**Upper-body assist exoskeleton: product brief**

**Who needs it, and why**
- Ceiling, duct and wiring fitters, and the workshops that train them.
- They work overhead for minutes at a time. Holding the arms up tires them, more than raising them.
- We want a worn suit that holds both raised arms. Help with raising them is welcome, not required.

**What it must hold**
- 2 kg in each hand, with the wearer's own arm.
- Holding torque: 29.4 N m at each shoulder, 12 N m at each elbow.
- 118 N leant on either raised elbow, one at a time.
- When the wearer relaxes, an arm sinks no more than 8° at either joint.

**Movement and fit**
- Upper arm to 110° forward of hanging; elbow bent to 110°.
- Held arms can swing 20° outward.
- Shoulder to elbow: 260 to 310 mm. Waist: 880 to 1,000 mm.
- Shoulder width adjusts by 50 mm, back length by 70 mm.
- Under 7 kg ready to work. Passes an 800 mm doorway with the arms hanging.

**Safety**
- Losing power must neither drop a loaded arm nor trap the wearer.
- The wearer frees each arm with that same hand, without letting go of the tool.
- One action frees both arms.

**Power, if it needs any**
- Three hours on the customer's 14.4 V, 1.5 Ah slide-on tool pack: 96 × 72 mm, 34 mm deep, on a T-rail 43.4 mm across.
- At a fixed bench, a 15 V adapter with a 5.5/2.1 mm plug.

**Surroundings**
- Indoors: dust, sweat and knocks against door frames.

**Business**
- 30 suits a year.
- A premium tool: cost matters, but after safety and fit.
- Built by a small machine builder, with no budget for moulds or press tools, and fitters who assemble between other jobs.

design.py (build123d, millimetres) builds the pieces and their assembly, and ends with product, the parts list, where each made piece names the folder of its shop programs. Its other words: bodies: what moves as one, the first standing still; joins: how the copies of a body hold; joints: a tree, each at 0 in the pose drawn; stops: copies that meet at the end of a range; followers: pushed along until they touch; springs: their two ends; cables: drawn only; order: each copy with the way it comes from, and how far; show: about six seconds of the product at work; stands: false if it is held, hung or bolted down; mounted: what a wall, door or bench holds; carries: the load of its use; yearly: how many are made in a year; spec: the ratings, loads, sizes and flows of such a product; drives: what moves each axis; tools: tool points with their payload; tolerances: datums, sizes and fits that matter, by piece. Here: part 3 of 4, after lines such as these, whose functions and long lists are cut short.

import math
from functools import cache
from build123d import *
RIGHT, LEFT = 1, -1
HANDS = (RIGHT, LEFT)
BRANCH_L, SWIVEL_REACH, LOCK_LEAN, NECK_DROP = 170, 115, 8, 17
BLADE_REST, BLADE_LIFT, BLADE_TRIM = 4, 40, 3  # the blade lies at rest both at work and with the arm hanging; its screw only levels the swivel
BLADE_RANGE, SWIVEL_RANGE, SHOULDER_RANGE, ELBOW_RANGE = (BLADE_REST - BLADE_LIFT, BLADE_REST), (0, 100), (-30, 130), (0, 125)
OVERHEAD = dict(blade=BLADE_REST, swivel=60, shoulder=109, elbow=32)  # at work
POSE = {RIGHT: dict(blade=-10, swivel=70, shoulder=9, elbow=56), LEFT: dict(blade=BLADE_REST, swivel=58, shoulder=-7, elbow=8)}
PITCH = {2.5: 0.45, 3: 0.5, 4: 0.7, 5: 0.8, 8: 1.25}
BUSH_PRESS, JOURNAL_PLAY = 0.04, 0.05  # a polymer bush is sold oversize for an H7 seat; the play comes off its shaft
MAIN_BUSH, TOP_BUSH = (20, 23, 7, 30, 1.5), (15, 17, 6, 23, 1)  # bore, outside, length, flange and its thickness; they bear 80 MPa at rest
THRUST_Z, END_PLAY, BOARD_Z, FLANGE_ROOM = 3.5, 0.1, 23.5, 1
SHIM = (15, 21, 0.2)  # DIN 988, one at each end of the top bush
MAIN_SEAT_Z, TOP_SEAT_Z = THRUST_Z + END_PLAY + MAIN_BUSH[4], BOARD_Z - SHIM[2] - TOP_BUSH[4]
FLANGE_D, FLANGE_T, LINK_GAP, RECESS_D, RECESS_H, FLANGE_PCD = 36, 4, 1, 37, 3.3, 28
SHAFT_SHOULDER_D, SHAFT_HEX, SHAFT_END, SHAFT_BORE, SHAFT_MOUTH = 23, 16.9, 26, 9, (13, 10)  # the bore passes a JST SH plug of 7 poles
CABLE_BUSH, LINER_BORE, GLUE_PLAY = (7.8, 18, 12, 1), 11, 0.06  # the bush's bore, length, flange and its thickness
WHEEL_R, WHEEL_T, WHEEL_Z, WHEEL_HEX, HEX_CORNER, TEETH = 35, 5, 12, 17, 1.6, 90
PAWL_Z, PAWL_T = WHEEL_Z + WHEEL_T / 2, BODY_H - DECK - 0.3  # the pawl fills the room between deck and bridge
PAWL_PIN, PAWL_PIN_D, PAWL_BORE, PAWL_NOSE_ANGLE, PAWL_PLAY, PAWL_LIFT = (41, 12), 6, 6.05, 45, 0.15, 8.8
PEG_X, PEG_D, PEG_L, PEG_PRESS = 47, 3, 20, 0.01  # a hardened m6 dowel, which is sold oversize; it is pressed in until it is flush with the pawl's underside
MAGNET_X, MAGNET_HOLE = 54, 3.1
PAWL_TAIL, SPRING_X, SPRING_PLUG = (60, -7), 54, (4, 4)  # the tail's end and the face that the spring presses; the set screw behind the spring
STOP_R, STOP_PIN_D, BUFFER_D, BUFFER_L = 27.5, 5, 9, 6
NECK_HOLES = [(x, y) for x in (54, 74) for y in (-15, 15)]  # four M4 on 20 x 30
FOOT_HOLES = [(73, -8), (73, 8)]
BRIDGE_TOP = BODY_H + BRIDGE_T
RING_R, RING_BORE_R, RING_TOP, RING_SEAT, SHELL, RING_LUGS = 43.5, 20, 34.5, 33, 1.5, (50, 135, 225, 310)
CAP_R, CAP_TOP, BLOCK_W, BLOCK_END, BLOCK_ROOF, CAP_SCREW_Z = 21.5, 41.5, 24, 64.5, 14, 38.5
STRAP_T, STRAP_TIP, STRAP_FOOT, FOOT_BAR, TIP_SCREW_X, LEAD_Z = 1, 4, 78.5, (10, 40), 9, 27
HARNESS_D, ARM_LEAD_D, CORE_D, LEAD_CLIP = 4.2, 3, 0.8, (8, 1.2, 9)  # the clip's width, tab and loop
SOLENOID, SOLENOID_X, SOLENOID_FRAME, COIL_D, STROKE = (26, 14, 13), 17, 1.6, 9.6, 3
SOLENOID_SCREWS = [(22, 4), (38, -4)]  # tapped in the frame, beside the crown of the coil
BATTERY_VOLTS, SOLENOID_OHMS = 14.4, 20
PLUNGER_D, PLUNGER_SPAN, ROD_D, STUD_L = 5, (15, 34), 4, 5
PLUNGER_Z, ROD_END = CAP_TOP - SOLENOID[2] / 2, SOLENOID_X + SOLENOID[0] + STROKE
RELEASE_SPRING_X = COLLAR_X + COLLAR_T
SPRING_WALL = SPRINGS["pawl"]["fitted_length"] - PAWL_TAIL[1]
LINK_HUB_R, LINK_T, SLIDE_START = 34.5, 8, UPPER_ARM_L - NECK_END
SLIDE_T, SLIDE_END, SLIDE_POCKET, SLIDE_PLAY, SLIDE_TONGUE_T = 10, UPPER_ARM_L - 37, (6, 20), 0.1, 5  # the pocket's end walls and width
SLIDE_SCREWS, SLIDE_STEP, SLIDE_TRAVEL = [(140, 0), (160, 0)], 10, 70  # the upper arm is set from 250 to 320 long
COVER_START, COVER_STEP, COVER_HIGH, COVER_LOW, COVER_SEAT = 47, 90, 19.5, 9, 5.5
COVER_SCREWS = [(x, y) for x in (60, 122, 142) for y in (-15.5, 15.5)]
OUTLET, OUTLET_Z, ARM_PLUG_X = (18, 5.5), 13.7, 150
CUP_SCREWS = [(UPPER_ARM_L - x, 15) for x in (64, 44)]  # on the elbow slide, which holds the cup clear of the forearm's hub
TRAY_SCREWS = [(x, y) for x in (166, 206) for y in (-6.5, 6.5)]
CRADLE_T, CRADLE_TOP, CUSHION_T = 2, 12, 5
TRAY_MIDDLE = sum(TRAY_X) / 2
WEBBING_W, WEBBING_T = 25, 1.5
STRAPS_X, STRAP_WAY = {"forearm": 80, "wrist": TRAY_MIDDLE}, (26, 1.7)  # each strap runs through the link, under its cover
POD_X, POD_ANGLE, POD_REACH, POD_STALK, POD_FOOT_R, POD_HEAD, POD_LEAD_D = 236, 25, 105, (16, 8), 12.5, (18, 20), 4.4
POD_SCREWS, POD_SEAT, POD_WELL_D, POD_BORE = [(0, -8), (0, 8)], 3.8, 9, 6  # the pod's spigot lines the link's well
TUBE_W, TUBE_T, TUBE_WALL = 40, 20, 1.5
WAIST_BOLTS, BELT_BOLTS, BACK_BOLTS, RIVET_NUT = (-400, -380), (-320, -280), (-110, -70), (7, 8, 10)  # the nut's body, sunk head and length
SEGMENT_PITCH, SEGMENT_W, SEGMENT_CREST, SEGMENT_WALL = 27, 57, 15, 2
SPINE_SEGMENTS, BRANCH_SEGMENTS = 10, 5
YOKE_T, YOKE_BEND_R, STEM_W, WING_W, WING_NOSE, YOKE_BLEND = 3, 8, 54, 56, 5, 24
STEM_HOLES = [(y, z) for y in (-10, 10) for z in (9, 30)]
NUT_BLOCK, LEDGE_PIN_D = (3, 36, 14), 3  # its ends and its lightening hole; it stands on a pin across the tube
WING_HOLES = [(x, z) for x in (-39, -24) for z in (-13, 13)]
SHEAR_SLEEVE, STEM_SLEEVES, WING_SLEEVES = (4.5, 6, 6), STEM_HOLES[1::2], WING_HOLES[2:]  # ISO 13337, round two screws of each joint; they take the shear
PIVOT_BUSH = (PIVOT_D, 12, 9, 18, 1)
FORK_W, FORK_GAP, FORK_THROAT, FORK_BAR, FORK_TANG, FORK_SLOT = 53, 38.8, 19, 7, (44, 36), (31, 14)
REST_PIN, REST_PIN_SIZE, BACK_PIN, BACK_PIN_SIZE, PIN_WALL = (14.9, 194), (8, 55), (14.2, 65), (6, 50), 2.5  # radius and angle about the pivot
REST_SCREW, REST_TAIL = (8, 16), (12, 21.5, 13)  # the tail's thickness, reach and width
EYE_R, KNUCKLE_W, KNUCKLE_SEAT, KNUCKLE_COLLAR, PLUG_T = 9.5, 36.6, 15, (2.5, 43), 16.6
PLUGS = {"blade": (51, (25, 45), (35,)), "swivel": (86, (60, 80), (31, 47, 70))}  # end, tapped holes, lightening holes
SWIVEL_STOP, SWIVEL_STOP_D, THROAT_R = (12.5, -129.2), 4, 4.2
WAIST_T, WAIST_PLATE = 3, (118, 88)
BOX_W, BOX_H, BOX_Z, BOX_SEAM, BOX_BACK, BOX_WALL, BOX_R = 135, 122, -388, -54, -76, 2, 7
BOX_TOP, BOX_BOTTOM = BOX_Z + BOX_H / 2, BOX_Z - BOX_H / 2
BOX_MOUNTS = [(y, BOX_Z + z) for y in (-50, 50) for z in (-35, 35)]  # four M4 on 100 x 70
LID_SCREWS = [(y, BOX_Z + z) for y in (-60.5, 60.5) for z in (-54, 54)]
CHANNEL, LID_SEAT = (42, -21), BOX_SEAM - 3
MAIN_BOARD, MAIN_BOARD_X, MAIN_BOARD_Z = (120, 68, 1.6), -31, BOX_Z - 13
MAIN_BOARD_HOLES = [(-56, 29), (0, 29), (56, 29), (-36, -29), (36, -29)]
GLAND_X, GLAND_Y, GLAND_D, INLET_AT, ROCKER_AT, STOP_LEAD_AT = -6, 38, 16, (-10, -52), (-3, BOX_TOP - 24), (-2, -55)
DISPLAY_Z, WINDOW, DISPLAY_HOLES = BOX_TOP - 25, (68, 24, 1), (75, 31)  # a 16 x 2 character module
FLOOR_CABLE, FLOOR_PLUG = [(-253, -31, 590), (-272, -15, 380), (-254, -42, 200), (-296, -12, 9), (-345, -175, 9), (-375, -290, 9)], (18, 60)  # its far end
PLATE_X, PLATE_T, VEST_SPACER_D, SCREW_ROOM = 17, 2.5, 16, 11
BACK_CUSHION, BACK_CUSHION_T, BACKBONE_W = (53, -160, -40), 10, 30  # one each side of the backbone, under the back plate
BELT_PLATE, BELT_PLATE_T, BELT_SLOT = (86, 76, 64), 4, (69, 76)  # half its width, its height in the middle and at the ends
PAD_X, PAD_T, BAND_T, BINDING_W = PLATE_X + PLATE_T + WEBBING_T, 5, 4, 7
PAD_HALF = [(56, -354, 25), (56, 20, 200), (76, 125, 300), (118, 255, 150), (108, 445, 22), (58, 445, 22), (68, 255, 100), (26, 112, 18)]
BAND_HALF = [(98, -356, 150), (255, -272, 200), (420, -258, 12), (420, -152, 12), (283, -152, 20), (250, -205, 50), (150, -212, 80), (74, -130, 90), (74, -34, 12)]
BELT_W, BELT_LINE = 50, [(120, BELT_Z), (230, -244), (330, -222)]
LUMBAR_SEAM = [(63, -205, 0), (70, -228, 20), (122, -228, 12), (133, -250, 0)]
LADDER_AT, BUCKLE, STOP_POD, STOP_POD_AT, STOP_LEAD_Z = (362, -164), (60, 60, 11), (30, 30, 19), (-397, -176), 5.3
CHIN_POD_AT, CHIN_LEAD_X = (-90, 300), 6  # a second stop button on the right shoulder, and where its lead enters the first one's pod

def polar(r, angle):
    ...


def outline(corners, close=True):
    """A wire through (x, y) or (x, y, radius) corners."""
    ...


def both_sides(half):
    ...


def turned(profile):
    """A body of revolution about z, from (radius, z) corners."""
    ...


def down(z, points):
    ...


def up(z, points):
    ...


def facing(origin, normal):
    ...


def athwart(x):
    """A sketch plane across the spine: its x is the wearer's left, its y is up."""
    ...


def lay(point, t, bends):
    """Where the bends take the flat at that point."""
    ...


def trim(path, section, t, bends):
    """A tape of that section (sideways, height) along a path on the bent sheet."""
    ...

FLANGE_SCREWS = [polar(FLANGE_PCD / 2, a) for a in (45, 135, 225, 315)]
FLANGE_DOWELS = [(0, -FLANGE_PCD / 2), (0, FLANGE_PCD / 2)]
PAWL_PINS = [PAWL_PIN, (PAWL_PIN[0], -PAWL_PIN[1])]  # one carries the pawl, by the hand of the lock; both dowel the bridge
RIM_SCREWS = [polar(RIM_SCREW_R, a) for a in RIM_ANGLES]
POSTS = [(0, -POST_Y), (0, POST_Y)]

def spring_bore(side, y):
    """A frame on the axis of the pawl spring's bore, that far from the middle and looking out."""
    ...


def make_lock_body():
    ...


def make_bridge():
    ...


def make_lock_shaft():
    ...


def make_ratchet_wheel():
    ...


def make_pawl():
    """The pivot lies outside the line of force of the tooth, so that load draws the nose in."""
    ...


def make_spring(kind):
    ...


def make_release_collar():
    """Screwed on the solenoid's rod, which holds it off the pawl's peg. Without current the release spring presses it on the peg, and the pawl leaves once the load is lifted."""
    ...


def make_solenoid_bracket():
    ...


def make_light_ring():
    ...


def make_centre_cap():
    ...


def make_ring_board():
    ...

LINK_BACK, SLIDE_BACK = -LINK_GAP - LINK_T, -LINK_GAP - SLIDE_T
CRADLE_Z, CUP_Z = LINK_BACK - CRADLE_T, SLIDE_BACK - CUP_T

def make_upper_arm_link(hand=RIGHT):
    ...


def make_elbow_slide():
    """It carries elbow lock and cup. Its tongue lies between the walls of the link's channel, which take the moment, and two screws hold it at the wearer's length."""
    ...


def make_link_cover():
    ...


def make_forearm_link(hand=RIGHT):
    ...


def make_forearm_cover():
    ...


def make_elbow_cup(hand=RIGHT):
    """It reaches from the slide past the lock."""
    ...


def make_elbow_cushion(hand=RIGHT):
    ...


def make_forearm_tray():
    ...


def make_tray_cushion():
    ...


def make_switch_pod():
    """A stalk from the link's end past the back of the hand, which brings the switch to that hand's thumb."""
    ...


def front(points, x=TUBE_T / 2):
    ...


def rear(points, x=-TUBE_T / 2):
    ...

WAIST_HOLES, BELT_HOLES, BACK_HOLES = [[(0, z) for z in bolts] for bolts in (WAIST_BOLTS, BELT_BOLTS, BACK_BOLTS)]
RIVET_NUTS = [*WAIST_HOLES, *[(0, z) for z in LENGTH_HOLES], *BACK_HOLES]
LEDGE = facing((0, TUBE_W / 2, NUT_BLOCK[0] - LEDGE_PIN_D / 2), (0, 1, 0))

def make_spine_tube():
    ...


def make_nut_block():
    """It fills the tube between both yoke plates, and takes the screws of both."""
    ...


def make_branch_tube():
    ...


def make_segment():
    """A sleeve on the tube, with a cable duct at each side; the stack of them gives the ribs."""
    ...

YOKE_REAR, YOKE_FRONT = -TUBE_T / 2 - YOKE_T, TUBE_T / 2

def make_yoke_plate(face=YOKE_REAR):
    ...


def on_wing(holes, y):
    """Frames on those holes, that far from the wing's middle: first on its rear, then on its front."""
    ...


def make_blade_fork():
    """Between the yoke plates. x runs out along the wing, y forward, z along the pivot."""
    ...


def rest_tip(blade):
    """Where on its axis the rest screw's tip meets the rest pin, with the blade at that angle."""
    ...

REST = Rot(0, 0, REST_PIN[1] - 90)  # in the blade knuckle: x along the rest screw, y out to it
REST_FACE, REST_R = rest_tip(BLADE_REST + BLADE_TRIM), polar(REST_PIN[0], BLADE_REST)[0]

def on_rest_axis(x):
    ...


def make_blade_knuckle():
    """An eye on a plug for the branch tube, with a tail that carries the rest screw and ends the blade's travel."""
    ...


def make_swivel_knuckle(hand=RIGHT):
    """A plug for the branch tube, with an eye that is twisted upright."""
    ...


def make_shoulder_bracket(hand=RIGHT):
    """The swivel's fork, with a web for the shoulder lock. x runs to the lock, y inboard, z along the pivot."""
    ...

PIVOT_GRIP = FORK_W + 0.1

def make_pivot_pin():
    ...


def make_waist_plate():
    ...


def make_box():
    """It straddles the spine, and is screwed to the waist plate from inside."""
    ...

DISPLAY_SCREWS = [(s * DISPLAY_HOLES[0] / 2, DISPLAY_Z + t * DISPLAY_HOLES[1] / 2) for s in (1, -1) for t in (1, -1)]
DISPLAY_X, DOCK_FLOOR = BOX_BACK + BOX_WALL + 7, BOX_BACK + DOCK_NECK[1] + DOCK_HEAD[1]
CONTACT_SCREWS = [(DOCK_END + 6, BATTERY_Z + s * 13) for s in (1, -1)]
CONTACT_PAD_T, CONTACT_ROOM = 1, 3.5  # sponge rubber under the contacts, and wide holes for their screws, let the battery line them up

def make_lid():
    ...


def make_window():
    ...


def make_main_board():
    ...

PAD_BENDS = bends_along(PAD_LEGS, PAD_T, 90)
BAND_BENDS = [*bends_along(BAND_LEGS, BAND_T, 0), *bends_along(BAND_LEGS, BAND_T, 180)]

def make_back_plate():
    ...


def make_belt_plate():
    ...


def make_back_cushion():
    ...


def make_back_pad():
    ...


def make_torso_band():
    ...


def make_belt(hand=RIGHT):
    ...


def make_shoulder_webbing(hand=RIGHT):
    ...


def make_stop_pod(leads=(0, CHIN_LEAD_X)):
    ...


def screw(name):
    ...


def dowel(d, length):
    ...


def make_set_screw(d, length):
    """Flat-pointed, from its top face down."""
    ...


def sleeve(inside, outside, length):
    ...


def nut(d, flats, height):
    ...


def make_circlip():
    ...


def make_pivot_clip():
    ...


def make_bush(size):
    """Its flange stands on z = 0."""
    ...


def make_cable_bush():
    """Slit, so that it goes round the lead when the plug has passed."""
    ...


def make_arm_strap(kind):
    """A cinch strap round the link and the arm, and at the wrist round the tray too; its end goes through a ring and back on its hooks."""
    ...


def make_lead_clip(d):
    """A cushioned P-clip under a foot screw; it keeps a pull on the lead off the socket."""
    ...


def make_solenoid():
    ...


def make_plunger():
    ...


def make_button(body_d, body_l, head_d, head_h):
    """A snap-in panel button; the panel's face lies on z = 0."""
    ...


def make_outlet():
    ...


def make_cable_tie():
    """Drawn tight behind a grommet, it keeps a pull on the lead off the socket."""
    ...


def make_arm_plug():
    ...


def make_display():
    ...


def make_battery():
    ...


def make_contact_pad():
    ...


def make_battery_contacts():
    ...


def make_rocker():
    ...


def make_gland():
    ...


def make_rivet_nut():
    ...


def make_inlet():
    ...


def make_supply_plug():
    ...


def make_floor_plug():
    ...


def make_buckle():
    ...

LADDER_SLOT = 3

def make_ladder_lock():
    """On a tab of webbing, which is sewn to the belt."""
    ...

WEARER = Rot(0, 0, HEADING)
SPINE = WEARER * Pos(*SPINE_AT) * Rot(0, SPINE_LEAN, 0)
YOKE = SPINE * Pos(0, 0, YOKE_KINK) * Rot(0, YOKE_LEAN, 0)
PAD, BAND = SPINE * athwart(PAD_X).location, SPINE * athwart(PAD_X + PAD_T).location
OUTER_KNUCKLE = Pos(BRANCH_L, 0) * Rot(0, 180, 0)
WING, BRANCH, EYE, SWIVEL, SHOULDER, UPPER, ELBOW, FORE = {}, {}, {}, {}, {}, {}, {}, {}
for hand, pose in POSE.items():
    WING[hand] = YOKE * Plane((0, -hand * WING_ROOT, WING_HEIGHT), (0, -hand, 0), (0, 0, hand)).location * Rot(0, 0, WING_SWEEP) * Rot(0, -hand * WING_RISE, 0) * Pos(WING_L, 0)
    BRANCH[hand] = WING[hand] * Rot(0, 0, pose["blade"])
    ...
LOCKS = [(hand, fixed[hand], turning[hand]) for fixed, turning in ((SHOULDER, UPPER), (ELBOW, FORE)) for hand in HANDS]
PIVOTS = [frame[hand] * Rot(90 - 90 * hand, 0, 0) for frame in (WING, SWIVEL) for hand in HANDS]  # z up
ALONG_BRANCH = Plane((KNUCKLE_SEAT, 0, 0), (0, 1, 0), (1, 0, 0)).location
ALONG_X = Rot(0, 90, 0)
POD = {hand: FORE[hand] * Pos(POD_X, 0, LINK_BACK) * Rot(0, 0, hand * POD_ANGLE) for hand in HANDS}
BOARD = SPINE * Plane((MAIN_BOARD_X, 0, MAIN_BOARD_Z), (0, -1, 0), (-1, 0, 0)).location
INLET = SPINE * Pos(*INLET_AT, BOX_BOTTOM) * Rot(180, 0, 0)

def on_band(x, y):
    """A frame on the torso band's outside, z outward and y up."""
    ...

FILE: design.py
def on_shoulder(x, y):
    """A frame on the shoulder webbing's outside, z outward and y forward over the shoulder."""
    return PAD * lay((x, y), PAD_T, PAD_BENDS) * Pos(x, y, -WEBBING_T) * Rot(0, 180, 0)


CHIN_POD = on_shoulder(*CHIN_POD_AT)


def about(x, hand):
    """The half turn that makes a symmetric piece of the right forearm fit the left."""
    return Pos(x, 0) * Rot(0, 0, 90 - 90 * hand) * Pos(-x, 0)


def make_chest_strap(hand):
    """Sewn on the end of the shoulder webbing, and drawn through the ladder lock."""
    x, end = -hand * (PAD_HALF[4][0] + PAD_HALF[5][0]) / 2, PAD_HALF[4][1]
    on_pad = lambda y: PAD * lay((x, y), PAD_T, PAD_BENDS) * Pos(x, y, -WEBBING_T) * Rot(180, 0, 0)
    ladder = on_band(-hand * LADDER_AT[0], LADDER_AT[1]) * Pos(0, 0, LADDER_SLOT)
    places = [on_pad(end - 35), on_pad(end + BINDING_W), ladder * Pos(0, 24), ladder * Pos(0, -18), ladder * Pos(0, -30, 3.5), ladder * Pos(0, -85, 3.5), ladder * Pos(0, -125, 9)]
    with BuildPart() as strap:
        add(Solid.make_loft([p * Wire.make_polygon([(-WEBBING_W / 2, 0, 0), (WEBBING_W / 2, 0, 0), (WEBBING_W / 2, 0, WEBBING_T), (-WEBBING_W / 2, 0, WEBBING_T)]) for p in places], ruled=True))
    return strap.part


def make_binding(half, t, bends):
    """Tape folded round a panel's edge."""
    return trim(outline(both_sides(half)), [(0, 0), (BINDING_W - 1, 0), (BINDING_W, t / 2), (BINDING_W - 1, t), (0, t)], t, bends)


def make_seam_tape(hand):
    return trim(outline([(-hand * x, y, r) for x, y, r in LUMBAR_SEAM], close=False), [(-3, 0), (3, 0), (3, -1), (-3, -1)], BAND_T, BAND_BENDS)


# Screws in metal, and the plunger's stud, are set with medium thread-locker.
SCREWS = {"Bridge screw": "ISO10642 M3x10", "Cap screw": "ISO4762 M2.5x20", "Foot screw": "ISO7380 M3x12", "Tip screw": "TAPPING 2.2x6.5", "Solenoid screw": "ISO7380 M2.5x3",
          "Hub screw": "ISO10642 M4x12", "Neck screw": "ISO10642 M4x14", "Elbow screw": "ISO10642 M4x16", "Slide screw": "ISO7380 M4x8", "Cover screw": "ISO4762 M3x12", "Cup screw": "ISO7380 M4x10",
          "Tray screw": "ISO7380 M4x8", "Pod screw": "ISO4762 M3x10", "Knuckle screw": "ISO7380 M5x10", "Wing screw": "ISO7380 M4x12", "Stem screw": "ISO7380 M4x12",
          "Vest screw": "ISO7380 M5x20", "Waist screw": "ISO7380 M5x12", "Box screw": "ISO7380 M4x8", "Board screw": "TAPPING 2.9x9.5", "Lid screw": "TAPPING 2.9x13",
          "Display screw": "TAPPING 2.2x6.5", "Contact screw": "ISO7380 M2.5x6"}


def in_locks(piece, places=(Location(),)):
    return [fixed * place * piece for _, fixed, _ in LOCKS for place in places]


def on_shafts(piece, places=(Location(),)):
    return [turning * place * piece for _, _, turning in LOCKS for place in places]


def each(frames, piece, places=(Location(),)):
    return [frames[hand] * place * piece for hand in HANDS for place in places]


def on_spine(piece, places):
    return [SPINE * place * piece for place in places]


def mirrored(hand, points):
    return [(x, hand * y) for x, y in points]


if __name__ == "__main__":
    s = {name: screw(size) for name, size in SCREWS.items()}
    bush, pivot_clip, gland, ladder_lock = make_bush(PIVOT_BUSH), make_pivot_clip(), make_gland(), make_ladder_lock()
    shear_sleeve = sleeve(SHEAR_SLEEVE[0], SHEAR_SLEEVE[1] + BUSH_PRESS, -SHEAR_SLEEVE[2])
    forearm_strap, wrist_strap = make_arm_strap("forearm"), make_arm_strap("wrist")
    thumb_switch = make_button(12, 14, 9, 1.5)
    turned_over = lambda hand: Pos(0, 0, PAWL_Z) * Rot(90 - 90 * hand, 0, 0)
    eyes = [frames[hand] for frames in (BRANCH, EYE) for hand in HANDS]
    stop_pod, outlet = on_band(*STOP_POD_AT), Plane.YZ.offset(COVER_STEP).location * Pos(0, OUTLET_Z)
    belt_front = on_band(BAND_HALF[2][0], BELT_LINE[-1][1])
    assembly = Compound(children=[
        SPINE * make_spine_tube(),  # Spine tube-1
        *on_spine(make_segment(), [Pos(0, 0, -SEGMENT_PITCH * k) * Rot(180, 0, 0) for k in range(SPINE_SEGMENTS)]),  # Segment
        *each(BRANCH, make_segment(), [ALONG_BRANCH * Pos(0, 0, SEGMENT_PITCH * k) for k in range(BRANCH_SEGMENTS)]),  # Segment
        YOKE * athwart(YOKE_REAR).location * make_yoke_plate(),  # Yoke plate-1
        YOKE * athwart(YOKE_FRONT).location * make_yoke_plate(YOKE_FRONT),  # Yoke inner plate-1
        *on_spine(s["Stem screw"], [*rear(STEM_HOLES, YOKE_REAR), *front(STEM_HOLES, YOKE_FRONT + YOKE_T)]),  # Stem screw
        *on_spine(shear_sleeve, [*rear(STEM_SLEEVES, YOKE_REAR), *front(STEM_SLEEVES, YOKE_FRONT + YOKE_T)]),  # Shear sleeve
        SPINE * make_nut_block(),  # Nut block-1
        SPINE * LEDGE * Pos(0, 0, -TUBE_W) * dowel(LEDGE_PIN_D + BUSH_PRESS, TUBE_W),  # Ledge pin-1
        *each(WING, make_blade_fork()),  # Blade fork
        *each(WING, s["Wing screw"], on_wing(WING_HOLES, -YOKE_REAR)),  # Wing screw
        *each(WING, shear_sleeve, on_wing(WING_SLEEVES, -YOKE_REAR)),  # Shear sleeve
        *each(WING, dowel(*REST_PIN_SIZE), [Pos(*polar(*REST_PIN), -REST_PIN_SIZE[1] / 2)]),  # Rest pin
        *each(WING, dowel(*BACK_PIN_SIZE), [Pos(*polar(*BACK_PIN), -BACK_PIN_SIZE[1] / 2)]),  # Blade stop
        *each(BRANCH, make_branch_tube(), [ALONG_BRANCH]),  # Branch tube
        *each(BRANCH, make_blade_knuckle()),  # Blade knuckle

        *each(BRANCH, make_set_screw(*REST_SCREW), [on_rest_axis(rest_tip(BLADE_REST) + REST_SCREW[1])]),  # Rest screw
        BRANCH[RIGHT] * OUTER_KNUCKLE * make_swivel_knuckle(),  # Right swivel knuckle-1
        BRANCH[LEFT] * OUTER_KNUCKLE * make_swivel_knuckle(LEFT),  # Left swivel knuckle-1
        *each(BRANCH, s["Knuckle screw"], [facing((x, TUBE_T / 2, 0), (0, 1, 0)) for x in (*PLUGS["blade"][1], *[BRANCH_L - x for x in PLUGS["swivel"][1]])]),  # Knuckle screw
        *[frame * Rot(turn, 0, 0) * Pos(0, 0, KNUCKLE_W / 2) * bush for frame in eyes for turn in (0, 180)],  # Bush
        *[frame * Pos(0, 0, FORK_W / 2) * make_pivot_pin() for frame in PIVOTS],  # Pivot pin
        *[frame * Pos(0, 0, FORK_W / 2 - PIVOT_GRIP - 1.02) * pivot_clip for frame in PIVOTS],  # Pivot clip
        SWIVEL[RIGHT] * make_shoulder_bracket(),  # Right shoulder bracket-1
        SWIVEL[LEFT] * make_shoulder_bracket(LEFT),  # Left shoulder bracket-1
        *each(SWIVEL, dowel(SWIVEL_STOP_D, 50), [Pos(*polar(*SWIVEL_STOP), -25)]),  # Swivel stop
        *in_locks(make_lock_body()),  # Lock body
        *in_locks(make_bush(MAIN_BUSH), up(MAIN_SEAT_Z, [(0, 0)])),  # Main bush
        *in_locks(dowel(PAWL_PIN_D, 20), down(0.2, PAWL_PINS)),  # Pawl pin
        *in_locks(dowel(STOP_PIN_D, 16), [Pos(STOP_R, 0, -BUFFER_L - 0.5)]),  # Stop pin
        *in_locks(sleeve(STOP_PIN_D, BUFFER_D, BUFFER_L), [Pos(STOP_R, 0, -BUFFER_L)]),  # Buffer
        *on_shafts(make_lock_shaft()),  # Lock shaft
        *on_shafts(dowel(4, 10), down(FLANGE_T - LINK_GAP - 10, FLANGE_DOWELS)),  # Hub dowel
        *[turning * turned_over(hand) * make_ratchet_wheel() for hand, _, turning in LOCKS],  # Ratchet wheel
        *on_shafts(sleeve(*SHIM), [Pos(0, 0, WHEEL_Z + WHEEL_T), Pos(0, 0, BOARD_Z - SHIM[2])]),  # Shim
        *[fixed * turned_over(hand) * make_pawl() for hand, fixed, _ in LOCKS],  # Pawl
        *in_locks(dowel(PEG_D + PEG_PRESS, PEG_L), [Pos(PEG_X, 0, PAWL_Z - PAWL_T / 2)]),  # Pawl peg
        *in_locks(dowel(3, 10), [Pos(MAGNET_X, 0, WHEEL_Z + 0.5)]),  # Pawl magnet
        *[fixed * spring_bore(hand, -PAWL_TAIL[1]) * make_spring("pawl") for hand, fixed, _ in LOCKS],  # Pawl spring
        *in_locks(make_set_screw(*SPRING_PLUG), [spring_bore(side, SPRING_WALL + SPRING_PLUG[1]) for side in HANDS]),  # Spring plug
        *in_locks(make_bridge()),  # Bridge
        *in_locks(s["Bridge screw"], down(BRIDGE_TOP, RIM_SCREWS)),  # Bridge screw
        *in_locks(make_bush(TOP_BUSH), down(TOP_SEAT_Z, [(0, 0)])),  # Top bush
        *on_shafts(make_circlip(), [Pos(0, 0, BOARD_Z + 0.05)]),  # Circlip
        *on_shafts(make_cable_bush(), [Pos(0, 0, SHAFT_END)]),  # Cable bush
        *on_shafts(sleeve(LINER_BORE, SHAFT_MOUTH[0] - GLUE_PLAY, SHAFT_MOUTH[1]), [Pos(0, 0, -LINK_GAP)]),  # Shaft liner
        *in_locks(make_ring_board(), [Pos(0, 0, BOARD_Z)]),  # Ring board
        *in_locks(make_light_ring()),  # Light ring
        *in_locks(make_centre_cap()),  # Centre cap
        *in_locks(s["Cap screw"], down(CAP_SCREW_Z, POSTS)),  # Cap screw
        *in_locks(make_solenoid_bracket(), [Pos(0, 0, CAP_TOP)]),  # Solenoid bracket
        *in_locks(make_solenoid()),  # Solenoid
        *in_locks(make_plunger(), [Pos(ROD_END, 0, PLUNGER_Z) * ALONG_X]),  # Plunger
        *in_locks(make_release_collar(), [Pos(ROD_END, 0, PLUNGER_Z) * ALONG_X]),  # Release collar
        *in_locks(make_spring("release"), [Pos(RELEASE_SPRING_X, 0, PLUNGER_Z) * ALONG_X]),  # Release spring
        *in_locks(s["Solenoid screw"], down(CAP_TOP + STRAP_T, SOLENOID_SCREWS)),  # Solenoid screw
        *in_locks(s["Tip screw"], [Pos(TIP_SCREW_X, 0, CAP_TOP + STRAP_T)]),  # Tip screw
        *each(SHOULDER, make_lead_clip(HARNESS_D)),  # Harness clip
        *each(ELBOW, make_lead_clip(ARM_LEAD_D)),  # Arm lead clip
        *in_locks(s["Foot screw"], [Pos(*hole, BRIDGE_TOP + STRAP_T + tab) for hole, tab in zip(FOOT_HOLES, (0, LEAD_CLIP[1]))]),  # Foot screw
        *each(SHOULDER, s["Neck screw"], up(-LINK_T, NECK_HOLES)),  # Neck screw
        *each(ELBOW, s["Elbow screw"], up(-SLIDE_T, NECK_HOLES)),  # Elbow screw
        *on_shafts(s["Hub screw"], up(LINK_BACK, FLANGE_SCREWS)),  # Hub screw
        UPPER[RIGHT] * make_upper_arm_link(),  # Right upper arm link-1
        UPPER[LEFT] * make_upper_arm_link(LEFT),  # Left upper arm link-1
        *each(UPPER, make_elbow_slide()),  # Elbow slide
        *each(UPPER, s["Slide screw"], up(LINK_BACK, SLIDE_SCREWS)),  # Slide screw
        *each(UPPER, make_link_cover()),  # Link cover
        *each(UPPER, s["Cover screw"], down(COVER_SEAT, COVER_SCREWS)),  # Cover screw
        *each(UPPER, make_outlet(), [outlet]),  # Outlet grommet
        *each(UPPER, make_cable_tie(), [outlet * Pos(0, 0, -SHELL - 1)]),  # Cable tie
        *each(UPPER, make_arm_plug(), [Pos(ARM_PLUG_X, 0, LEAD_Z - LINK_GAP)]),  # Arm plug
        FORE[RIGHT] * make_forearm_link(),  # Right forearm link-1
        FORE[LEFT] * make_forearm_link(LEFT),  # Left forearm link-1
        *each(FORE, make_forearm_cover(), [Pos(0, 0, -LINK_GAP)]),  # Forearm cover
        UPPER[RIGHT] * Pos(0, 0, CUP_Z) * make_elbow_cup(),  # Right elbow cup-1
        UPPER[LEFT] * Pos(0, 0, CUP_Z) * make_elbow_cup(LEFT),  # Left elbow cup-1
        UPPER[RIGHT] * Pos(0, 0, CUP_Z - CUSHION_T) * make_elbow_cushion(),  # Right elbow cushion-1
        UPPER[LEFT] * Pos(0, 0, CUP_Z - CUSHION_T) * make_elbow_cushion(LEFT),  # Left elbow cushion-1
        *[UPPER[hand] * place * s["Cup screw"] for hand in HANDS for place in up(CUP_Z, mirrored(hand, CUP_SCREWS))],  # Cup screw
        *[FORE[hand] * about(TRAY_MIDDLE, hand) * Pos(0, 0, CRADLE_Z) * make_forearm_tray() for hand in HANDS],  # Forearm tray
        *[FORE[hand] * about(TRAY_MIDDLE, hand) * Pos(0, 0, CRADLE_Z - CUSHION_T) * make_tray_cushion() for hand in HANDS],  # Tray cushion
        *[FORE[hand] * about(STRAPS_X["wrist"], hand) * Pos(STRAPS_X["wrist"], 0) * wrist_strap for hand in HANDS],  # Wrist strap
        *[FORE[hand] * about(STRAPS_X["forearm"], hand) * Pos(STRAPS_X["forearm"], 0) * forearm_strap for hand in HANDS],  # Forearm strap
        *each(FORE, s["Tray screw"], up(CRADLE_Z, TRAY_SCREWS)),  # Tray screw
        *each(POD, make_switch_pod()),  # Switch pod
        *each(POD, thumb_switch, up(-POD_HEAD[1], [(POD_REACH, 0)])),  # Thumb switch
        *each(POD, s["Pod screw"], up(-POD_SEAT, POD_SCREWS)),  # Pod screw
        SPINE * athwart(TUBE_T / 2).location * make_waist_plate(),  # Waist plate-1
        *on_spine(turned([(2, -0.9), (2.7, -0.9), (2.7, 0), (3.95, 0), (3.95, 2), (2, 2)]), front(BOX_MOUNTS, TUBE_T / 2 + WAIST_T)),  # Clinch nut
        SPINE * make_box(),  # Box-1
        *on_spine(s["Box screw"], rear(BOX_MOUNTS, TUBE_T / 2 - 1.5 * BOX_WALL)),  # Box screw
        *on_spine(gland, [Pos(GLAND_X, -hand * GLAND_Y, BOX_TOP) for hand in HANDS]),  # Gland
        *on_spine(nut(GLAND_D, 22, 5), [place * Rot(0, 0, 90) for place in up(BOX_TOP - BOX_WALL, [(GLAND_X, -hand * GLAND_Y) for hand in HANDS])]),  # Gland nut
        SPINE * Pos(*STOP_LEAD_AT, BOX_TOP) * turned([(1.5, 1.2), (3.5, 1.2), (3.5, 0), (2.5, 0), (2.5, -BOX_WALL), (3.2, -BOX_WALL), (3.2, -3), (1.5, -3)]),  # Lead grommet-1
        SPINE * Pos(*STOP_LEAD_AT, BOX_TOP - 3) * make_cable_tie(),  # Cable tie-3
        INLET * make_inlet(),  # Inlet-1
        INLET * Pos(0, 0, -BOX_WALL - 4) * nut(8, 13, 4),  # Inlet nut-1
        INLET * make_supply_plug(),  # Supply plug-1
        WEARER * facing(FLOOR_CABLE[-1], Vector(FLOOR_CABLE[-1]) - Vector(FLOOR_CABLE[-2])) * make_floor_plug(),  # Floor plug-1
        SPINE * Plane((ROCKER_AT[0], -BOX_W / 2, ROCKER_AT[1]), (0, 0, 1), (0, -1, 0)).location * make_rocker(),  # Power switch-1
        BOARD * make_main_board(),  # Main board-1
        *[BOARD * place * s["Board screw"] for place in down(MAIN_BOARD[2], MAIN_BOARD_HOLES)],  # Board screw
        SPINE * make_lid(),  # Lid-1
        *on_spine(s["Lid screw"], rear(LID_SCREWS, LID_SEAT)),  # Lid screw
        SPINE * athwart(BOX_BACK).location * Pos(0, DISPLAY_Z) * make_window(),  # Window-1
        SPINE * make_display(),  # Display-1
        *on_spine(s["Display screw"], front(DISPLAY_SCREWS, DISPLAY_X + 1.6)),  # Display screw
        SPINE * make_contact_pad(),  # Contact pad-1
        SPINE * make_battery_contacts(),  # Battery contacts-1
        *on_spine(s["Contact screw"], front(CONTACT_SCREWS, DOCK_FLOOR + BOX_WALL)),  # Contact screw
        SPINE * make_battery(),  # Battery-1
        *on_spine(make_rivet_nut(), front(RIVET_NUTS)),  # Rivet nut
        *on_spine(s["Waist screw"], front(WAIST_HOLES, TUBE_T / 2 + WAIST_T)),  # Waist screw
        *on_spine(sleeve(5.3, VEST_SPACER_D, PLATE_X - TUBE_T / 2), front([*BELT_HOLES, *BACK_HOLES])),  # Vest spacer
        *on_spine(s["Vest screw"], [*front(BELT_HOLES, PLATE_X + BELT_PLATE_T), *front(BACK_HOLES, PLATE_X + PLATE_T)]),  # Vest screw
        SPINE * athwart(PLATE_X).location * make_back_plate(),  # Back plate-1
        SPINE * athwart(PLATE_X).location * make_belt_plate(),  # Belt plate-1
        PAD * Pos(0, 0, -WEBBING_T) * make_shoulder_webbing(),  # Right shoulder webbing-1
        PAD * Pos(0, 0, -WEBBING_T) * make_shoulder_webbing(LEFT),  # Left shoulder webbing-1
        PAD * make_back_pad(),  # Back pad-1
        PAD * make_binding(PAD_HALF, PAD_T, PAD_BENDS),  # Pad binding-1
        BAND * make_torso_band(),  # Torso band-1
        BAND * make_binding(BAND_HALF, BAND_T, BAND_BENDS),  # Band binding-1
        *[BAND * Pos(-hand * (BACKBONE_W + BACK_CUSHION[0]) / 2, 0, BAND_T) * make_back_cushion() for hand in HANDS],  # Back cushion
        BAND * make_seam_tape(RIGHT),  # Right seam tape-1
        BAND * make_seam_tape(LEFT),  # Left seam tape-1
        BAND * Pos(0, 0, -WEBBING_T) * make_belt(),  # Right belt-1
        BAND * Pos(0, 0, -WEBBING_T) * make_belt(LEFT),  # Left belt-1
        belt_front * Pos(-(SPINE.inverse() * belt_front).position.Y, 0) * make_buckle(),  # Buckle-1
        make_chest_strap(RIGHT),  # Right chest strap-1
        make_chest_strap(LEFT),  # Left chest strap-1
        *[on_band(-hand * LADDER_AT[0], LADDER_AT[1]) * ladder_lock for hand in HANDS],  # Ladder lock
        stop_pod * make_stop_pod(),  # Stop pod-1
        stop_pod * Pos(0, 0, STOP_POD[2]) * make_button(16, 13, 22, 5),  # Stop button-1
        CHIN_POD * make_stop_pod((0,)),  # Chin pod-1
        CHIN_POD * Pos(0, 0, STOP_POD[2]) * make_button(16, 13, 22, 5),  # Stop button-2
    ])


# ================================================================ Product
def spot(frame, point=(0, 0, 0)):
    return [round(v, 4) for v in (frame * Pos(*point)).position]


def way(frame, direction):
    return [round(v, 6) for v in (frame * Pos(*direction)).position - frame.position]


def copies(name, index=0, count=1):
    """The names of the copies of a piece that belong to that lock, arm or pivot."""
    return [f"{name}-{index * count + k + 1}" for k in range(count)]


def made(folder, material, finish):
    return {"folder": folder, "material": material, "finish": finish}


def bought(name, finish=None, material=None, grams=None, **more):
    return {"bought": name, **{k: v for k, v in dict(finish=finish, material=material, grams=grams).items() if v}, **more}


def thread(male, d, start, end, pitch=None):
    return {"male": male, "d": d, "pitch": pitch or PITCH[d], "from": list(start), "to": list(end)}


BLACK, BLACK_NYLON, WHITE, CLOTH, BLUE = "#1c1c1f anodised", "#222225 plastic", "#e6e7ea paint", "#1b1b1e fabric", "#2c39a8 fabric"
ALUMINIUM, SHEET = "aluminium 6061-T6", "aluminium 5052-H32"
SOLENOID_UNIT = f"open-frame push solenoid 12 V {SOLENOID_OHMS} ohm, {STROKE} mm stroke, pushes 4 N, holds 6 N on 0.2 A"
pieces = {
    "Spine tube": made("spine_tube", "aluminium 6063-T6", BLACK), "Branch tube": made("branch_tube", "aluminium 6063-T6", BLACK),
    "Nut block": made("nut_block", ALUMINIUM, "aluminium"), "Segment": made("segment", "PA12", "#2e2d30 plastic"),
    "Yoke plate": made("yoke_plate", ALUMINIUM, WHITE), "Yoke inner plate": made("yoke_inner_plate", ALUMINIUM, BLACK),
    "Blade fork": made("blade_fork", ALUMINIUM, BLACK), "Blade knuckle": made("blade_knuckle", ALUMINIUM, BLACK), "Pivot pin": made("pivot_pin", "stainless steel 303", "stainless steel"),
    "Right swivel knuckle": made("right_swivel_knuckle", ALUMINIUM, BLACK), "Left swivel knuckle": made("left_swivel_knuckle", ALUMINIUM, BLACK),
    "Right shoulder bracket": made("right_shoulder_bracket", ALUMINIUM, BLACK), "Left shoulder bracket": made("left_shoulder_bracket", ALUMINIUM, BLACK),
    "Lock body": made("lock_body", ALUMINIUM, BLACK), "Bridge": made("bridge", ALUMINIUM, BLACK), "Lock shaft": made("lock_shaft", "alloy steel 42CrMo4", "blackened steel"),
    "Ratchet wheel": made("ratchet_wheel", "alloy steel 42CrMo4", "blackened steel"), "Pawl": made("pawl", "tool steel O1", "blackened steel"),
    "Pawl spring": made("pawl_spring", "stainless steel 304", "stainless steel"),
    "Ring board": made("ring_board", "FR4", "white plastic"), "Light ring": made("light_ring", "resin", "#bfe0ff plastic"), "Centre cap": made("centre_cap", "PA12", "#1a2142 plastic"),
    "Solenoid bracket": made("solenoid_bracket", SHEET, WHITE),
    "Release collar": made("release_collar", ALUMINIUM, "aluminium"), "Release spring": made("release_spring", "stainless steel 304", "stainless steel"),
    "Right upper arm link": made("right_upper_arm_link", ALUMINIUM, BLACK), "Left upper arm link": made("left_upper_arm_link", ALUMINIUM, BLACK),
    "Elbow slide": made("elbow_slide", ALUMINIUM, BLACK), "Link cover": made("link_cover", "PA12", BLACK_NYLON),
    "Right forearm link": made("right_forearm_link", ALUMINIUM, WHITE), "Left forearm link": made("left_forearm_link", ALUMINIUM, WHITE),
    "Right elbow cup": made("right_elbow_cup", ALUMINIUM, BLACK), "Left elbow cup": made("left_elbow_cup", ALUMINIUM, BLACK),
    "Right elbow cushion": made("right_elbow_cushion", "foam", CLOTH), "Left elbow cushion": made("left_elbow_cushion", "foam", CLOTH),
    "Forearm tray": made("forearm_tray", SHEET, WHITE), "Tray cushion": made("tray_cushion", "foam", "#cfcfd2 fabric"),
    "Forearm cover": made("forearm_cover", "ABS", "#e8e8e8 plastic"), "Switch pod": made("switch_pod", "PA12", "#e8e8e8 plastic"),
    "Waist plate": made("waist_plate", SHEET, BLACK), "Box": made("box", "PA12", BLACK_NYLON), "Lid": made("lid", "PA12", BLACK_NYLON),
    "Window": made("window", "acrylic", "#3f8fe0 plastic"), "Main board": made("main_board", "FR4", "green plastic"),
    "Back plate": made("back_plate", ALUMINIUM, BLACK), "Belt plate": made("belt_plate", ALUMINIUM, BLACK), "Stop pod": made("stop_pod", "PA12", BLACK_NYLON), "Chin pod": made("chin_pod", "PA12", BLACK_NYLON),
    # Pad, band and cushions are closed-cell foam, faced with nylon cloth on both sides
    "Back pad": made("back_pad", "foam", CLOTH), "Torso band": made("torso_band", "foam", CLOTH), "Back cushion": made("back_cushion", "foam", CLOTH),
    "Right belt": made("right_belt", "fabric", "#121214 fabric"), "Left belt": made("left_belt", "fabric", "#121214 fabric"),
    "Right shoulder webbing": made("right_shoulder_webbing", "fabric", "#121214 fabric"), "Left shoulder webbing": made("left_shoulder_webbing", "fabric", "#121214 fabric"),
    **{name: bought(size, "stainless steel" if name in ("Stem screw", "Wing screw", "Solenoid screw", "Foot screw", "Cover screw") else None) for name, size in SCREWS.items()},
    "Clinch nut": bought("CLINCH M4"), "Pivot clip": bought("DIN6799 8"), "Spring plug": bought("ISO4026 M4x4"),
    "Rest screw": bought("ISO4026 M8x16", "blackened steel"),  # 45H, with a nylon locking patch; it is set once, with a level on the swivel's pin
    "Shear sleeve": bought("light spring dowel sleeve ISO 13337 6 x 6", "blackened steel", "spring steel", 0.6), "Ledge pin": bought("spring pin ISO 8752 3 x 40", "blackened steel", "spring steel", 1.4),
    **{name: bought(f"hardened and ground dowel pin ISO 8734 {size} m6", "steel", "bearing steel 100Cr6")
       for name, size in (("Rest pin", "8 x 55"), ("Blade stop", "6 x 50"), ("Swivel stop", "4 x 50"), ("Pawl pin", "6 x 20"), ("Stop pin", "5 x 16"), ("Pawl peg", "3 x 20"))},
    "Hub dowel": bought("ISO2338 4x10"), "Pawl magnet": bought("MAGNET 3x10"),
    **{name: bought(f"rubber-cushioned P-clip for a lead of {d}, M3", "black rubber", "rubber EPDM", 1.2) for name, d in (("Harness clip", HARNESS_D), ("Arm lead clip", ARM_LEAD_D))},
    "Shim": bought("shim ring DIN 988 15 x 21 x 0.2", "steel", "steel", 0.3),
    "Circlip": bought("circlip DIN 471 15 x 1", "blackened steel", "spring steel", 0.7, flexible=True),
    **{name: bought("flanged polymer plain bearing {} x {} x {}, self-lubricating".format(*size), "#4a4a4a plastic", material, grams)
       for name, size, material, grams in (("Bush", PIVOT_BUSH, "acetal (POM)", 0.7), ("Main bush", MAIN_BUSH, "PA6-GF30", 1.7), ("Top bush", TOP_BUSH, "PA6-GF30", 0.7))},
    "Cable bush": bought("slit nylon cable bush for a hole of 9", "white plastic", "PA6", 0.3), "Shaft liner": bought("nylon cable sleeve bush 11 x 13 x 10", "white plastic", "PA6", 0.4),
    "Buffer": bought("urethane buffer sleeve 5 x 9 x 6, 90 Shore A", "black rubber", "TPU", 0.3),
    "Solenoid": bought(SOLENOID_UNIT, "zinc steel", "steel", 22, threads=[thread(False, 2.5, (x, y, CAP_TOP), (x, y, CAP_TOP - SOLENOID_FRAME)) for x, y in SOLENOID_SCREWS]),
    "Plunger": bought(SOLENOID_UNIT, "zinc steel", "steel", 4, threads=[thread(True, 3, (0, 0, 0), (0, 0, STUD_L))]),
    "Outlet grommet": bought("slit oval cable grommet 18 x 5.5", "#b9b4b0 rubber", "rubber EPDM", 0.7), "Lead grommet": bought("cable grommet for a hole of 5", "black rubber", "rubber EPDM", 0.1),
    "Arm plug": bought("keyed in-line plug and socket, 7 poles, 2 A", "white plastic", "PA6", 2), "Cable tie": bought("nylon cable tie 2.5 mm", "black plastic", "PA6", 0.1),
    "Thumb switch": bought("snap-in push-on push-off button 12 mm, 24 V 2 A", "#2b3590 plastic", "PA6", 4),
    "Stop button": bought("snap-in latching stop button 16 mm, 1 NC, 30 V 3 A", "#c0281e plastic", "PA6", 10),
    "Power switch": bought("SWITCH rocker"), "Inlet": bought("JACK 5.5x2.1"), "Inlet nut": bought("ISO4035 M8x1"),
    "Gland": bought("split cable gland M16 x 1.5, for a lead with its plugs on", "black plastic", "PA6", 6, threads=[thread(True, GLAND_D, (0, 0, 0), (0, 0, -8), 1.5)]),
    "Gland nut": bought("nylon lock nut M16 x 1.5", "black plastic", "PA6", 1.3, threads=[thread(False, GLAND_D, (0, 0, 0), (0, 0, 5), 1.5)]),
    "Supply plug": bought("DC plug 5.5 x 2.1 with bend relief, 15 V 5 A", "black plastic", "PVC", 14),
    "Floor plug": bought("locking 4-pole plug for a 15 V 5 A adapter", "black plastic", "PVC", 22),
    "Display": bought("character display 16 x 2, blue, with I2C adapter, 5 V 0.15 W", "#2a6fd0 plastic", "FR4", 35),
    "Battery": bought("lithium-ion slide battery 14.4 V 1.5 Ah with protection and thermistor", "#19191b plastic", "PC-ABS", 300),
    "Contact pad": bought("self-adhesive sponge rubber 1 mm, by the sheet", "black rubber", "rubber EPDM", 0.1),
    "Battery contacts": bought("terminal block for a 14.4 V slide battery, 20 A", "black plastic", "PA6-GF30", 5, threads=[thread(False, 2.5, (DOCK_FLOOR - CONTACT_PAD_T, y, z), (DOCK_FLOOR - 5, y, z)) for y, z in CONTACT_SCREWS]),
    "Rivet nut": bought("countersunk blind rivet nut M5, aluminium", "aluminium", "aluminium", 0.6, threads=[thread(False, 5, (0, 0, 0), (0, 0, -RIVET_NUT[2]))]),
    "Vest spacer": bought("spacer 5.3 x 16 x 7, aluminium", "aluminium", "aluminium", 3.4),
    **{name: bought(f"hook-and-loop cinch strap with ring, 25 x {length}", "#cfcfd2 fabric", "fabric", grams) for name, length, grams in (("Wrist strap", 400, 9), ("Forearm strap", 450, 10))},
    "Pad binding": bought("nylon binding tape 20 mm, by the metre", BLUE, "fabric", 16), "Band binding": bought("nylon binding tape 18 mm, by the metre", BLUE, "fabric", 14),
    **{f"{side} seam tape": bought("nylon seam tape 6 mm, by the metre", BLUE, "fabric", 0.3) for side in ("Right", "Left")},
    **{f"{side} chest strap": bought("nylon webbing 25 mm, by the metre", "#121214 fabric", "fabric", 9) for side in ("Right", "Left")},
    "Buckle": bought("side-release buckle for 50 mm webbing, adjustable at both ends", "black plastic", "acetal (POM)", 24),
    "Ladder lock": bought("ladder lock for 25 mm webbing, on a sewn tab", "black plastic", "acetal (POM)", 7),
}

SIDES = {RIGHT: "right", LEFT: "left"}
bodies, joins, joints, stops, followers, springs, drives, order = {"frame": ["Spine tube-1"]}, [], [], [], [], [], [], []


def put(names, frame=None, direction=None, travel=40):
    names = [names] if isinstance(names, str) else names
    return {"put": names, **({"from": way(frame, direction), "travel": travel} if frame else {})}


def rest_turn(trim):
    """How far the rest screw is turned out to let the blade lie so much lower."""
    return round(360 * (rest_tip(BLADE_REST + trim) - rest_tip(BLADE_REST)) / PITCH[REST_SCREW[0]], 1)


X, Y, Z, BACK, OUT, UNDER = (1, 0, 0), (0, 1, 0), (0, 0, 1), (-1, 0, 0), (0, -1, 0), (0, 0, -1)
FIXED = {"Lock body": 1, "Main bush": 1, "Pawl pin": 2, "Stop pin": 1, "Buffer": 1, "Pawl spring": 1, "Spring plug": 2, "Bridge": 1, "Bridge screw": 4, "Top bush": 1, "Ring board": 1, "Light ring": 1,
         "Centre cap": 1, "Cap screw": 2, "Solenoid bracket": 1, "Solenoid": 1, "Solenoid screw": 2, "Release spring": 1, "Tip screw": 1, "Foot screw": 2}
TURNING = {"Lock shaft": 1, "Hub dowel": 2, "Ratchet wheel": 1, "Shim": 2, "Circlip": 1, "Cable bush": 1, "Shaft liner": 1, "Hub screw": 4}
lock_groups = {}

for k, (hand, frame, turning) in enumerate(LOCKS):
    side, kind = SIDES[hand], ("shoulder", "elbow")[k // 2]
    name, (on, moves) = f"{side} {kind}", [f"{side} {link}" for link in ("swivel", "upper arm", "forearm")[k // 2:][:2]]
    c = {piece: copies(piece, k, count) for piece, count in {**FIXED, **TURNING}.items()}
    one = lambda piece: f"{piece}-{k + 1}"
    bodies.setdefault(on, []).extend(n for piece in FIXED for n in c[piece])
    bodies.setdefault(moves, []).extend(n for piece in TURNING for n in c[piece])
    bodies[f"{name} pawl"] = [one("Pawl"), one("Pawl peg"), one("Pawl magnet")]
    bodies[f"{name} plunger"] = [one("Plunger"), one("Release collar")]
    clip = f"{('Harness', 'Arm lead')[k // 2]} clip-{k % 2 + 1}"
    bodies[on].append(clip)
    joins += [[n, one("Lock body"), "press"] for n in (one("Main bush"), *c["Pawl pin"], one("Stop pin"))]
    joins += [[n, one("Lock shaft"), "press"] for n in (*c["Hub dowel"], one("Cable bush"))]
    joins.append([one("Pawl peg"), one("Pawl"), "press"])
    joins += [[one("Top bush"), one("Bridge"), "press"], [one("Buffer"), one("Stop pin"), "press"], [one("Circlip"), one("Lock shaft"), "snap"]]  # the bridge slips off shaft and pawl pins, to grease the teeth
    joins += [[one(piece), one(host), "glue"] for piece, host in (("Pawl magnet", "Pawl"), ("Shaft liner", "Lock shaft"), ("Light ring", "Centre cap"))]
    limits = [a - POSE[hand][kind] for a in (SHOULDER_RANGE, ELBOW_RANGE)[k // 2]]
    joints += [{"name": name, "type": "hinge", "on": on, "moves": moves, "at": spot(frame, (0, 0, WHEEL_Z)), "axis": way(frame, (0, 0, hand)), "range": limits,
                "after": {f"{name} release": STROKE}, "holds_by": [one("Pawl"), one("Ratchet wheel")]},  # only lowering needs the release
               {"name": f"{name} pawl", "type": "hinge", "on": on, "moves": f"{name} pawl", "at": spot(frame, (PAWL_PIN[0], hand * PAWL_PIN[1], PAWL_Z)), "axis": way(frame, (0, 0, -hand)), "range": [0, PAWL_LIFT]},
               {"name": f"{name} release", "type": "slide", "on": on, "moves": f"{name} plunger", "at": spot(frame, (ROD_END, 0, PLUNGER_Z)), "axis": way(frame, BACK), "range": [0, STROKE]}]
    link = f"{side.title()} {('upper arm', 'forearm')[k // 2]} link-1"
    stops += [{"joint": name, "at": a, "between": [link, one("Buffer")]} for a in limits]
    stops += [{"joint": f"{name} release", "at": at, "between": [one(piece), one("Solenoid")]} for at, piece in ((0, "Plunger"), (STROKE, "Release collar"))]
    followers.append({"joint": f"{name} pawl", "between": [one("Pawl peg"), one("Release collar")], "toward": -1})  # it also rides over the teeth as the arm rises
    springs.append({"copy": one("Release spring"), "from": [on, spot(frame, (BLOCK_END, 0, PLUNGER_Z))], "to": [f"{name} plunger", spot(frame, (RELEASE_SPRING_X, 0, PLUNGER_Z))]})
    springs.append({"copy": one("Pawl spring"), "from": [on, spot(frame * spring_bore(hand, SPRING_WALL))], "to": [f"{name} pawl", spot(frame * spring_bore(hand, -PAWL_TAIL[1]))]})
    drives.append({"joint": f"{name} release", "by": [one("Solenoid"), one("Plunger")], "rated": 4, "peak": 4, "speed": 100})
    lock_groups[name] = [
        {"group": f"{name} pawl", "steps": [put(one("Pawl")), put([one("Pawl peg"), one("Pawl magnet")], frame, Z)]},
        {"group": f"{name} solenoid", "steps": [
            put([one("Solenoid"), one("Plunger")]), *[put(one(f"Release {piece}"), frame, X) for piece in ("collar", "spring")],
            put(one("Solenoid bracket"), frame, X, 70), put(c["Solenoid screw"], frame, Z)]},
        {"group": f"{name} cap", "steps": [put(one("Centre cap")), put(one("Light ring"), frame, UNDER)]},
        {"group": f"{name} bridge", "steps": [put(one("Bridge")), put(one("Top bush"), frame, Z)]},
        {"group": f"{name} lock", "steps": [
            put(one("Lock body")), put(c["Pawl pin"], frame, Z), put(one("Stop pin"), frame, UNDER), put(one("Buffer"), frame, UNDER),
            put(one("Main bush"), frame, UNDER), put(one("Lock shaft"), frame, UNDER), put([*c["Hub dowel"], one("Shaft liner")], frame, UNDER),
            put(one("Ratchet wheel"), frame, Z), put(c["Shim"][0], frame, Z), put(f"@{name} pawl", frame, Z), put(f"@{name} bridge", frame, Z), put(c["Bridge screw"], frame, Z),
            put(one("Pawl spring"), frame, (0, -hand, 0), 20), *[put(n, frame, (0, -s, 0), 10) for n, s in zip(c["Spring plug"], HANDS)],
            put(c["Shim"][1], frame, Z), put(one("Circlip"), frame, Z), put(one("Cable bush"), frame, Z),
            put(one("Ring board"), frame, Z), put(f"@{name} cap", frame, Z), put(c["Cap screw"], frame, Z),
            put(f"@{name} solenoid", frame, Z), put(clip, frame, Z), put([*c["Foot screw"], one("Tip screw")], frame, Z)]}]

for k, hand in enumerate(HANDS):
    side, Side, pose = SIDES[hand], SIDES[hand].title(), POSE[hand]
    one = lambda piece, more=0: f"{piece}-{k + 1 + more}"
    segments = [f"Segment-{SPINE_SEGMENTS + k * BRANCH_SEGMENTS + n + 1}" for n in range(BRANCH_SEGMENTS)]
    upper_link, fore, swivel_knuckle, bracket = [f"{Side} {piece}-1" for piece in ("upper arm link", "forearm link", "swivel knuckle", "shoulder bracket")]
    cup, cushion, cover_screws = f"{Side} elbow cup-1", f"{Side} elbow cushion-1", copies("Cover screw", k, len(COVER_SCREWS))
    bushes, straps = {one("Blade knuckle"): copies("Bush", k, 2), swivel_knuckle: copies("Bush", k + 2, 2)}, [one("Wrist strap"), one("Forearm strap")]
    bodies[f"{side} branch"] = [one("Branch tube"), *segments, *bushes, *copies("Knuckle screw", k, 4), *sum(bushes.values(), [])]
    bodies[f"{side} rest screw"] = [one("Rest screw")]
    bodies[f"{side} swivel"] += [bracket, *copies("Neck screw", k, 4), one("Swivel stop"), one("Pivot pin", 2), one("Pivot clip", 2)]
    bodies[f"{side} upper arm"] += [upper_link, one("Elbow slide"), *copies("Slide screw", k, 2), *copies("Elbow screw", k, 4), one("Link cover"), *cover_screws,
                                    one("Outlet grommet"), one("Cable tie"), one("Arm plug"), cup, cushion, *copies("Cup screw", k, 2)]
    bodies[f"{side} forearm"] += [fore, one("Forearm cover"), one("Forearm tray"), one("Tray cushion"), *straps,
                                  *copies("Tray screw", k, 4), one("Switch pod"), one("Thumb switch"), *copies("Pod screw", k, 2)]
    joins += [[n, knuckle, "press"] for knuckle, names in bushes.items() for n in names]
    rest_pin, back_pin, belt, shoulder = one("Rest pin"), one("Blade stop"), f"{Side} belt-1", f"{Side} shoulder webbing-1"
    joins += [[n, one("Blade fork"), "press"] for n in (rest_pin, back_pin, *copies("Shear sleeve", k + 1, 4))]
    joins += [[one("Swivel stop"), bracket, "press"], [one("Pivot clip"), one("Pivot pin"), "snap"], [one("Pivot clip", 2), one("Pivot pin", 2), "snap"],
              [one("Outlet grommet"), one("Link cover"), "snap"], [one("Thumb switch"), one("Switch pod"), "snap"], *[[n, fore, "tie"] for n in straps],
              [one("Forearm cover"), fore, "glue"], [cushion, cup, "glue"], [one("Tray cushion"), one("Forearm tray"), "glue"], [one("Back cushion"), "Torso band-1", "glue"]]
    # Webbing alone leads the load round the wearer, from plate to plate; the foam only pads it. It is sewn in loops round the plates' bars, and the buckle's bars jam it.
    joins += [[one("Ladder lock"), belt, "sew"], [f"{Side} chest strap-1", shoulder, "sew"], [belt, "Torso band-1", "sew"], [shoulder, "Back pad-1", "sew"], [f"{Side} seam tape-1", "Torso band-1", "sew"]]
    blade, swivel = [a - pose["blade"] for a in BLADE_RANGE], [a - pose["swivel"] for a in SWIVEL_RANGE]
    # The blade lifts freely with the wearer's shoulder, and falls back on its rest screw, which carries the load. The shoulder's height is set by the back length.
    # At rest the swivel stands upright and the arm hangs beside the body; the wearer swings a loaded arm sideways without force, and it stays where it is left.
    held = "hand" if pose["blade"] == BLADE_REST else "posed"
    joints[:0] = [{"name": f"{side} blade", "type": "hinge", "on": "frame", "moves": f"{side} branch", "at": spot(WING[hand]), "axis": way(WING[hand], Z), "range": blade, "holds_by": held},
                  {"name": f"{side} rest", "type": "screw", "on": f"{side} branch", "moves": f"{side} rest screw", "at": spot(BRANCH[hand] * on_rest_axis(REST_FACE)), "axis": way(BRANCH[hand] * REST, X),
                   "pitch": PITCH[REST_SCREW[0]], "range": [rest_turn(-BLADE_TRIM), rest_turn(BLADE_TRIM)], "after": {f"{side} blade": blade[1] - 2 * BLADE_TRIM}},
                  {"name": f"{side} swivel", "type": "hinge", "on": f"{side} branch", "moves": f"{side} swivel", "at": spot(SWIVEL[hand]), "axis": way(SWIVEL[hand], Z), "range": swivel, "holds_by": "hand",
                   "after": {f"{side} blade": blade[1], f"{side} shoulder release": STROKE, f"{side} shoulder": OVERHEAD["shoulder"] - pose["shoulder"]}}]  # a hanging arm would meet the body
    stops += [{"joint": f"{side} blade", "at": a, "between": pair} for a, pair in zip(blade, ([one("Blade knuckle"), back_pin], [one("Rest screw"), rest_pin]))]
    stops += [{"joint": f"{side} swivel", "at": a, "between": [swivel_knuckle, one("Swivel stop")]} for a in swivel]
    branch, upper, elbow, forearm = BRANCH[hand], UPPER[hand], ELBOW[hand], FORE[hand]
    order += [
        *lock_groups[f"{side} shoulder"], *lock_groups[f"{side} elbow"],
        {"group": f"{side} pod", "steps": [put(one("Switch pod")), put(one("Thumb switch"), forearm, UNDER)]},
        {"group": f"{side} cover", "steps": [put(one("Link cover")), put(one("Outlet grommet"), upper, X, 15), {"put": [one("Cable tie")], "in_place": "tied"}]},
        {"group": f"{side} cup", "steps": [put(cup), put(cushion, upper, (0, hand, 0), 90)]},
        {"group": f"{side} slide", "steps": [put(one("Elbow slide")), put(f"@{side} elbow lock", upper, Z), put(copies("Elbow screw", k, 4), upper, UNDER)]},
        {"group": f"{side} arm", "steps": [
            put(upper_link), put(f"@{side} shoulder lock", upper, Z), put(copies("Hub screw", k, 4), upper, UNDER),
            put(f"@{side} slide", upper, Z), put(copies("Slide screw", k, 2), upper, UNDER), put(f"@{side} cover", upper, Z), put(cover_screws, upper, Z), put(one("Arm plug"), upper, Z),
            put(fore, elbow, UNDER), put(copies("Hub screw", k + 2, 4), elbow, UNDER), put([f"@{side} cup", one("Forearm tray"), f"@{side} pod"], elbow, UNDER),
            put([*copies("Cup screw", k, 2), *copies("Tray screw", k, 4), *copies("Pod screw", k, 2)], elbow, UNDER, 15),
            put(one("Tray cushion"), forearm, (0, hand, 0), 90), {"put": straps, "in_place": "wound"}, put(one("Forearm cover"), elbow, Z),
            put(bracket, upper, UNDER), put(copies("Neck screw", k, 4), upper, UNDER)]},
        *[{"group": f"{side} {kind} knuckle", "steps": [put(knuckle), put(names[0], eye, Z), put(names[1], eye, UNDER)]} for kind, (knuckle, names), eye in zip(PLUGS, bushes.items(), (branch, EYE[hand]))],
        {"group": f"{side} branch", "steps": [
            put(one("Branch tube")), put(f"@{side} blade knuckle", branch, BACK, 60), *[put(n, branch, X, BRANCH_L) for n in segments], put(f"@{side} swivel knuckle", branch, X, 90),
            put(copies("Knuckle screw", k, 4), branch, Y)]}]

# The supply plug is held by the inlet's spring contacts, and pulls out if the cable is caught
joins += [*[[n, "Waist plate-1", "press"] for n in copies("Clinch nut", 0, 4)], ["Lead grommet-1", "Box-1", "snap"], ["Power switch-1", "Box-1", "snap"],
          ["Supply plug-1", "Inlet-1", "press"], ["Window-1", "Lid-1", "glue"], ["Contact pad-1", "Lid-1", "glue"], ["Battery-1", "Lid-1", "snap"], ["Stop button-1", "Stop pod-1", "snap"],
          ["Stop button-2", "Chin pod-1", "snap"], ["Chin pod-1", "Right shoulder webbing-1", "sew"],
          *[[n, "Spine tube-1", "crimp"] for n in copies("Rivet nut", 0, len(RIVET_NUTS))], *[[n, "Spine tube-1", "press"] for n in ("Ledge pin-1", *copies("Shear sleeve", 0, 4))],
          *[[n, plate, "glue"] for k, plate in enumerate(("Belt plate-1", "Back plate-1")) for n in copies("Vest spacer", k, 2)],
          ["Pad binding-1", "Back pad-1", "sew"], *[[n, "Torso band-1", "sew"] for n in ("Band binding-1", "Stop pod-1")]]
STOP_POD_FRAME = on_band(*STOP_POD_AT)
# The yoke is first screwed together by the two plain screws of each joint, in a jig that holds the tube, and the forks by their pivot bores.
# Each sleeve's seat is then drilled and reamed to H7 through the plate and the tube or fork under it at once, and the sleeve and its screw go in.
# Plates, tube and forks are marked, and stay together as a set.
plain_screws, sleeves_and_screws = [], []
for k, (frame, side) in enumerate([(SPINE, BACK), (SPINE, X), *[(WING[hand], side) for hand in HANDS for side in (OUT, Y)]]):
    names, holes, seats = (copies("Stem screw", k, 4), STEM_HOLES, STEM_SLEEVES) if k < 2 else (copies("Wing screw", k - 2, 4), WING_HOLES, WING_SLEEVES)
    plain_screws.append(put([n for n, hole in zip(names, holes) if hole not in seats], frame, side))
    sleeves_and_screws += [put(copies("Shear sleeve", k, 2), frame, side), put([n for n, hole in zip(names, holes) if hole in seats], frame, side)]
rear_screws, front_screws = plain_screws[::2], plain_screws[1::2]
order += [
    {"group": "waist plate", "steps": [put("Waist plate-1"), put(copies("Clinch nut", 0, 4), SPINE, X)]},
    {"group": "lid", "steps": [put("Lid-1"), put("Window-1", SPINE, BACK), put("Display-1", SPINE, X), put(copies("Display screw", 0, 4), SPINE, X), put("Contact pad-1", SPINE, BACK), put("Battery contacts-1", SPINE, BACK), put(copies("Contact screw", 0, 2), SPINE, X)]},
    {"group": "back pad", "steps": [  # tapes and webbings are fed along their seams as they are sewn
        put(["Back plate-1", "Back pad-1"]), put(copies("Vest spacer", 1, 2), SPINE, BACK), {"put": ["Pad binding-1"], "in_place": "wound"},
        {"put": ["Right shoulder webbing-1", "Left shoulder webbing-1"], "in_place": "threaded"}]},
    put("Spine tube-1"), put(copies("Rivet nut", 0, len(RIVET_NUTS)), SPINE, X), put("Ledge pin-1", SPINE, Y, 50), put("Nut block-1", SPINE, Z, 70),
    put("Yoke inner plate-1", SPINE, X), front_screws[0],
    *[step for k, hand in enumerate(HANDS) for step in (put(f"Blade fork-{k + 1}", WING[hand], OUT), front_screws[k + 1])],
    put("Yoke plate-1", SPINE, BACK), *rear_screws, *sleeves_and_screws,
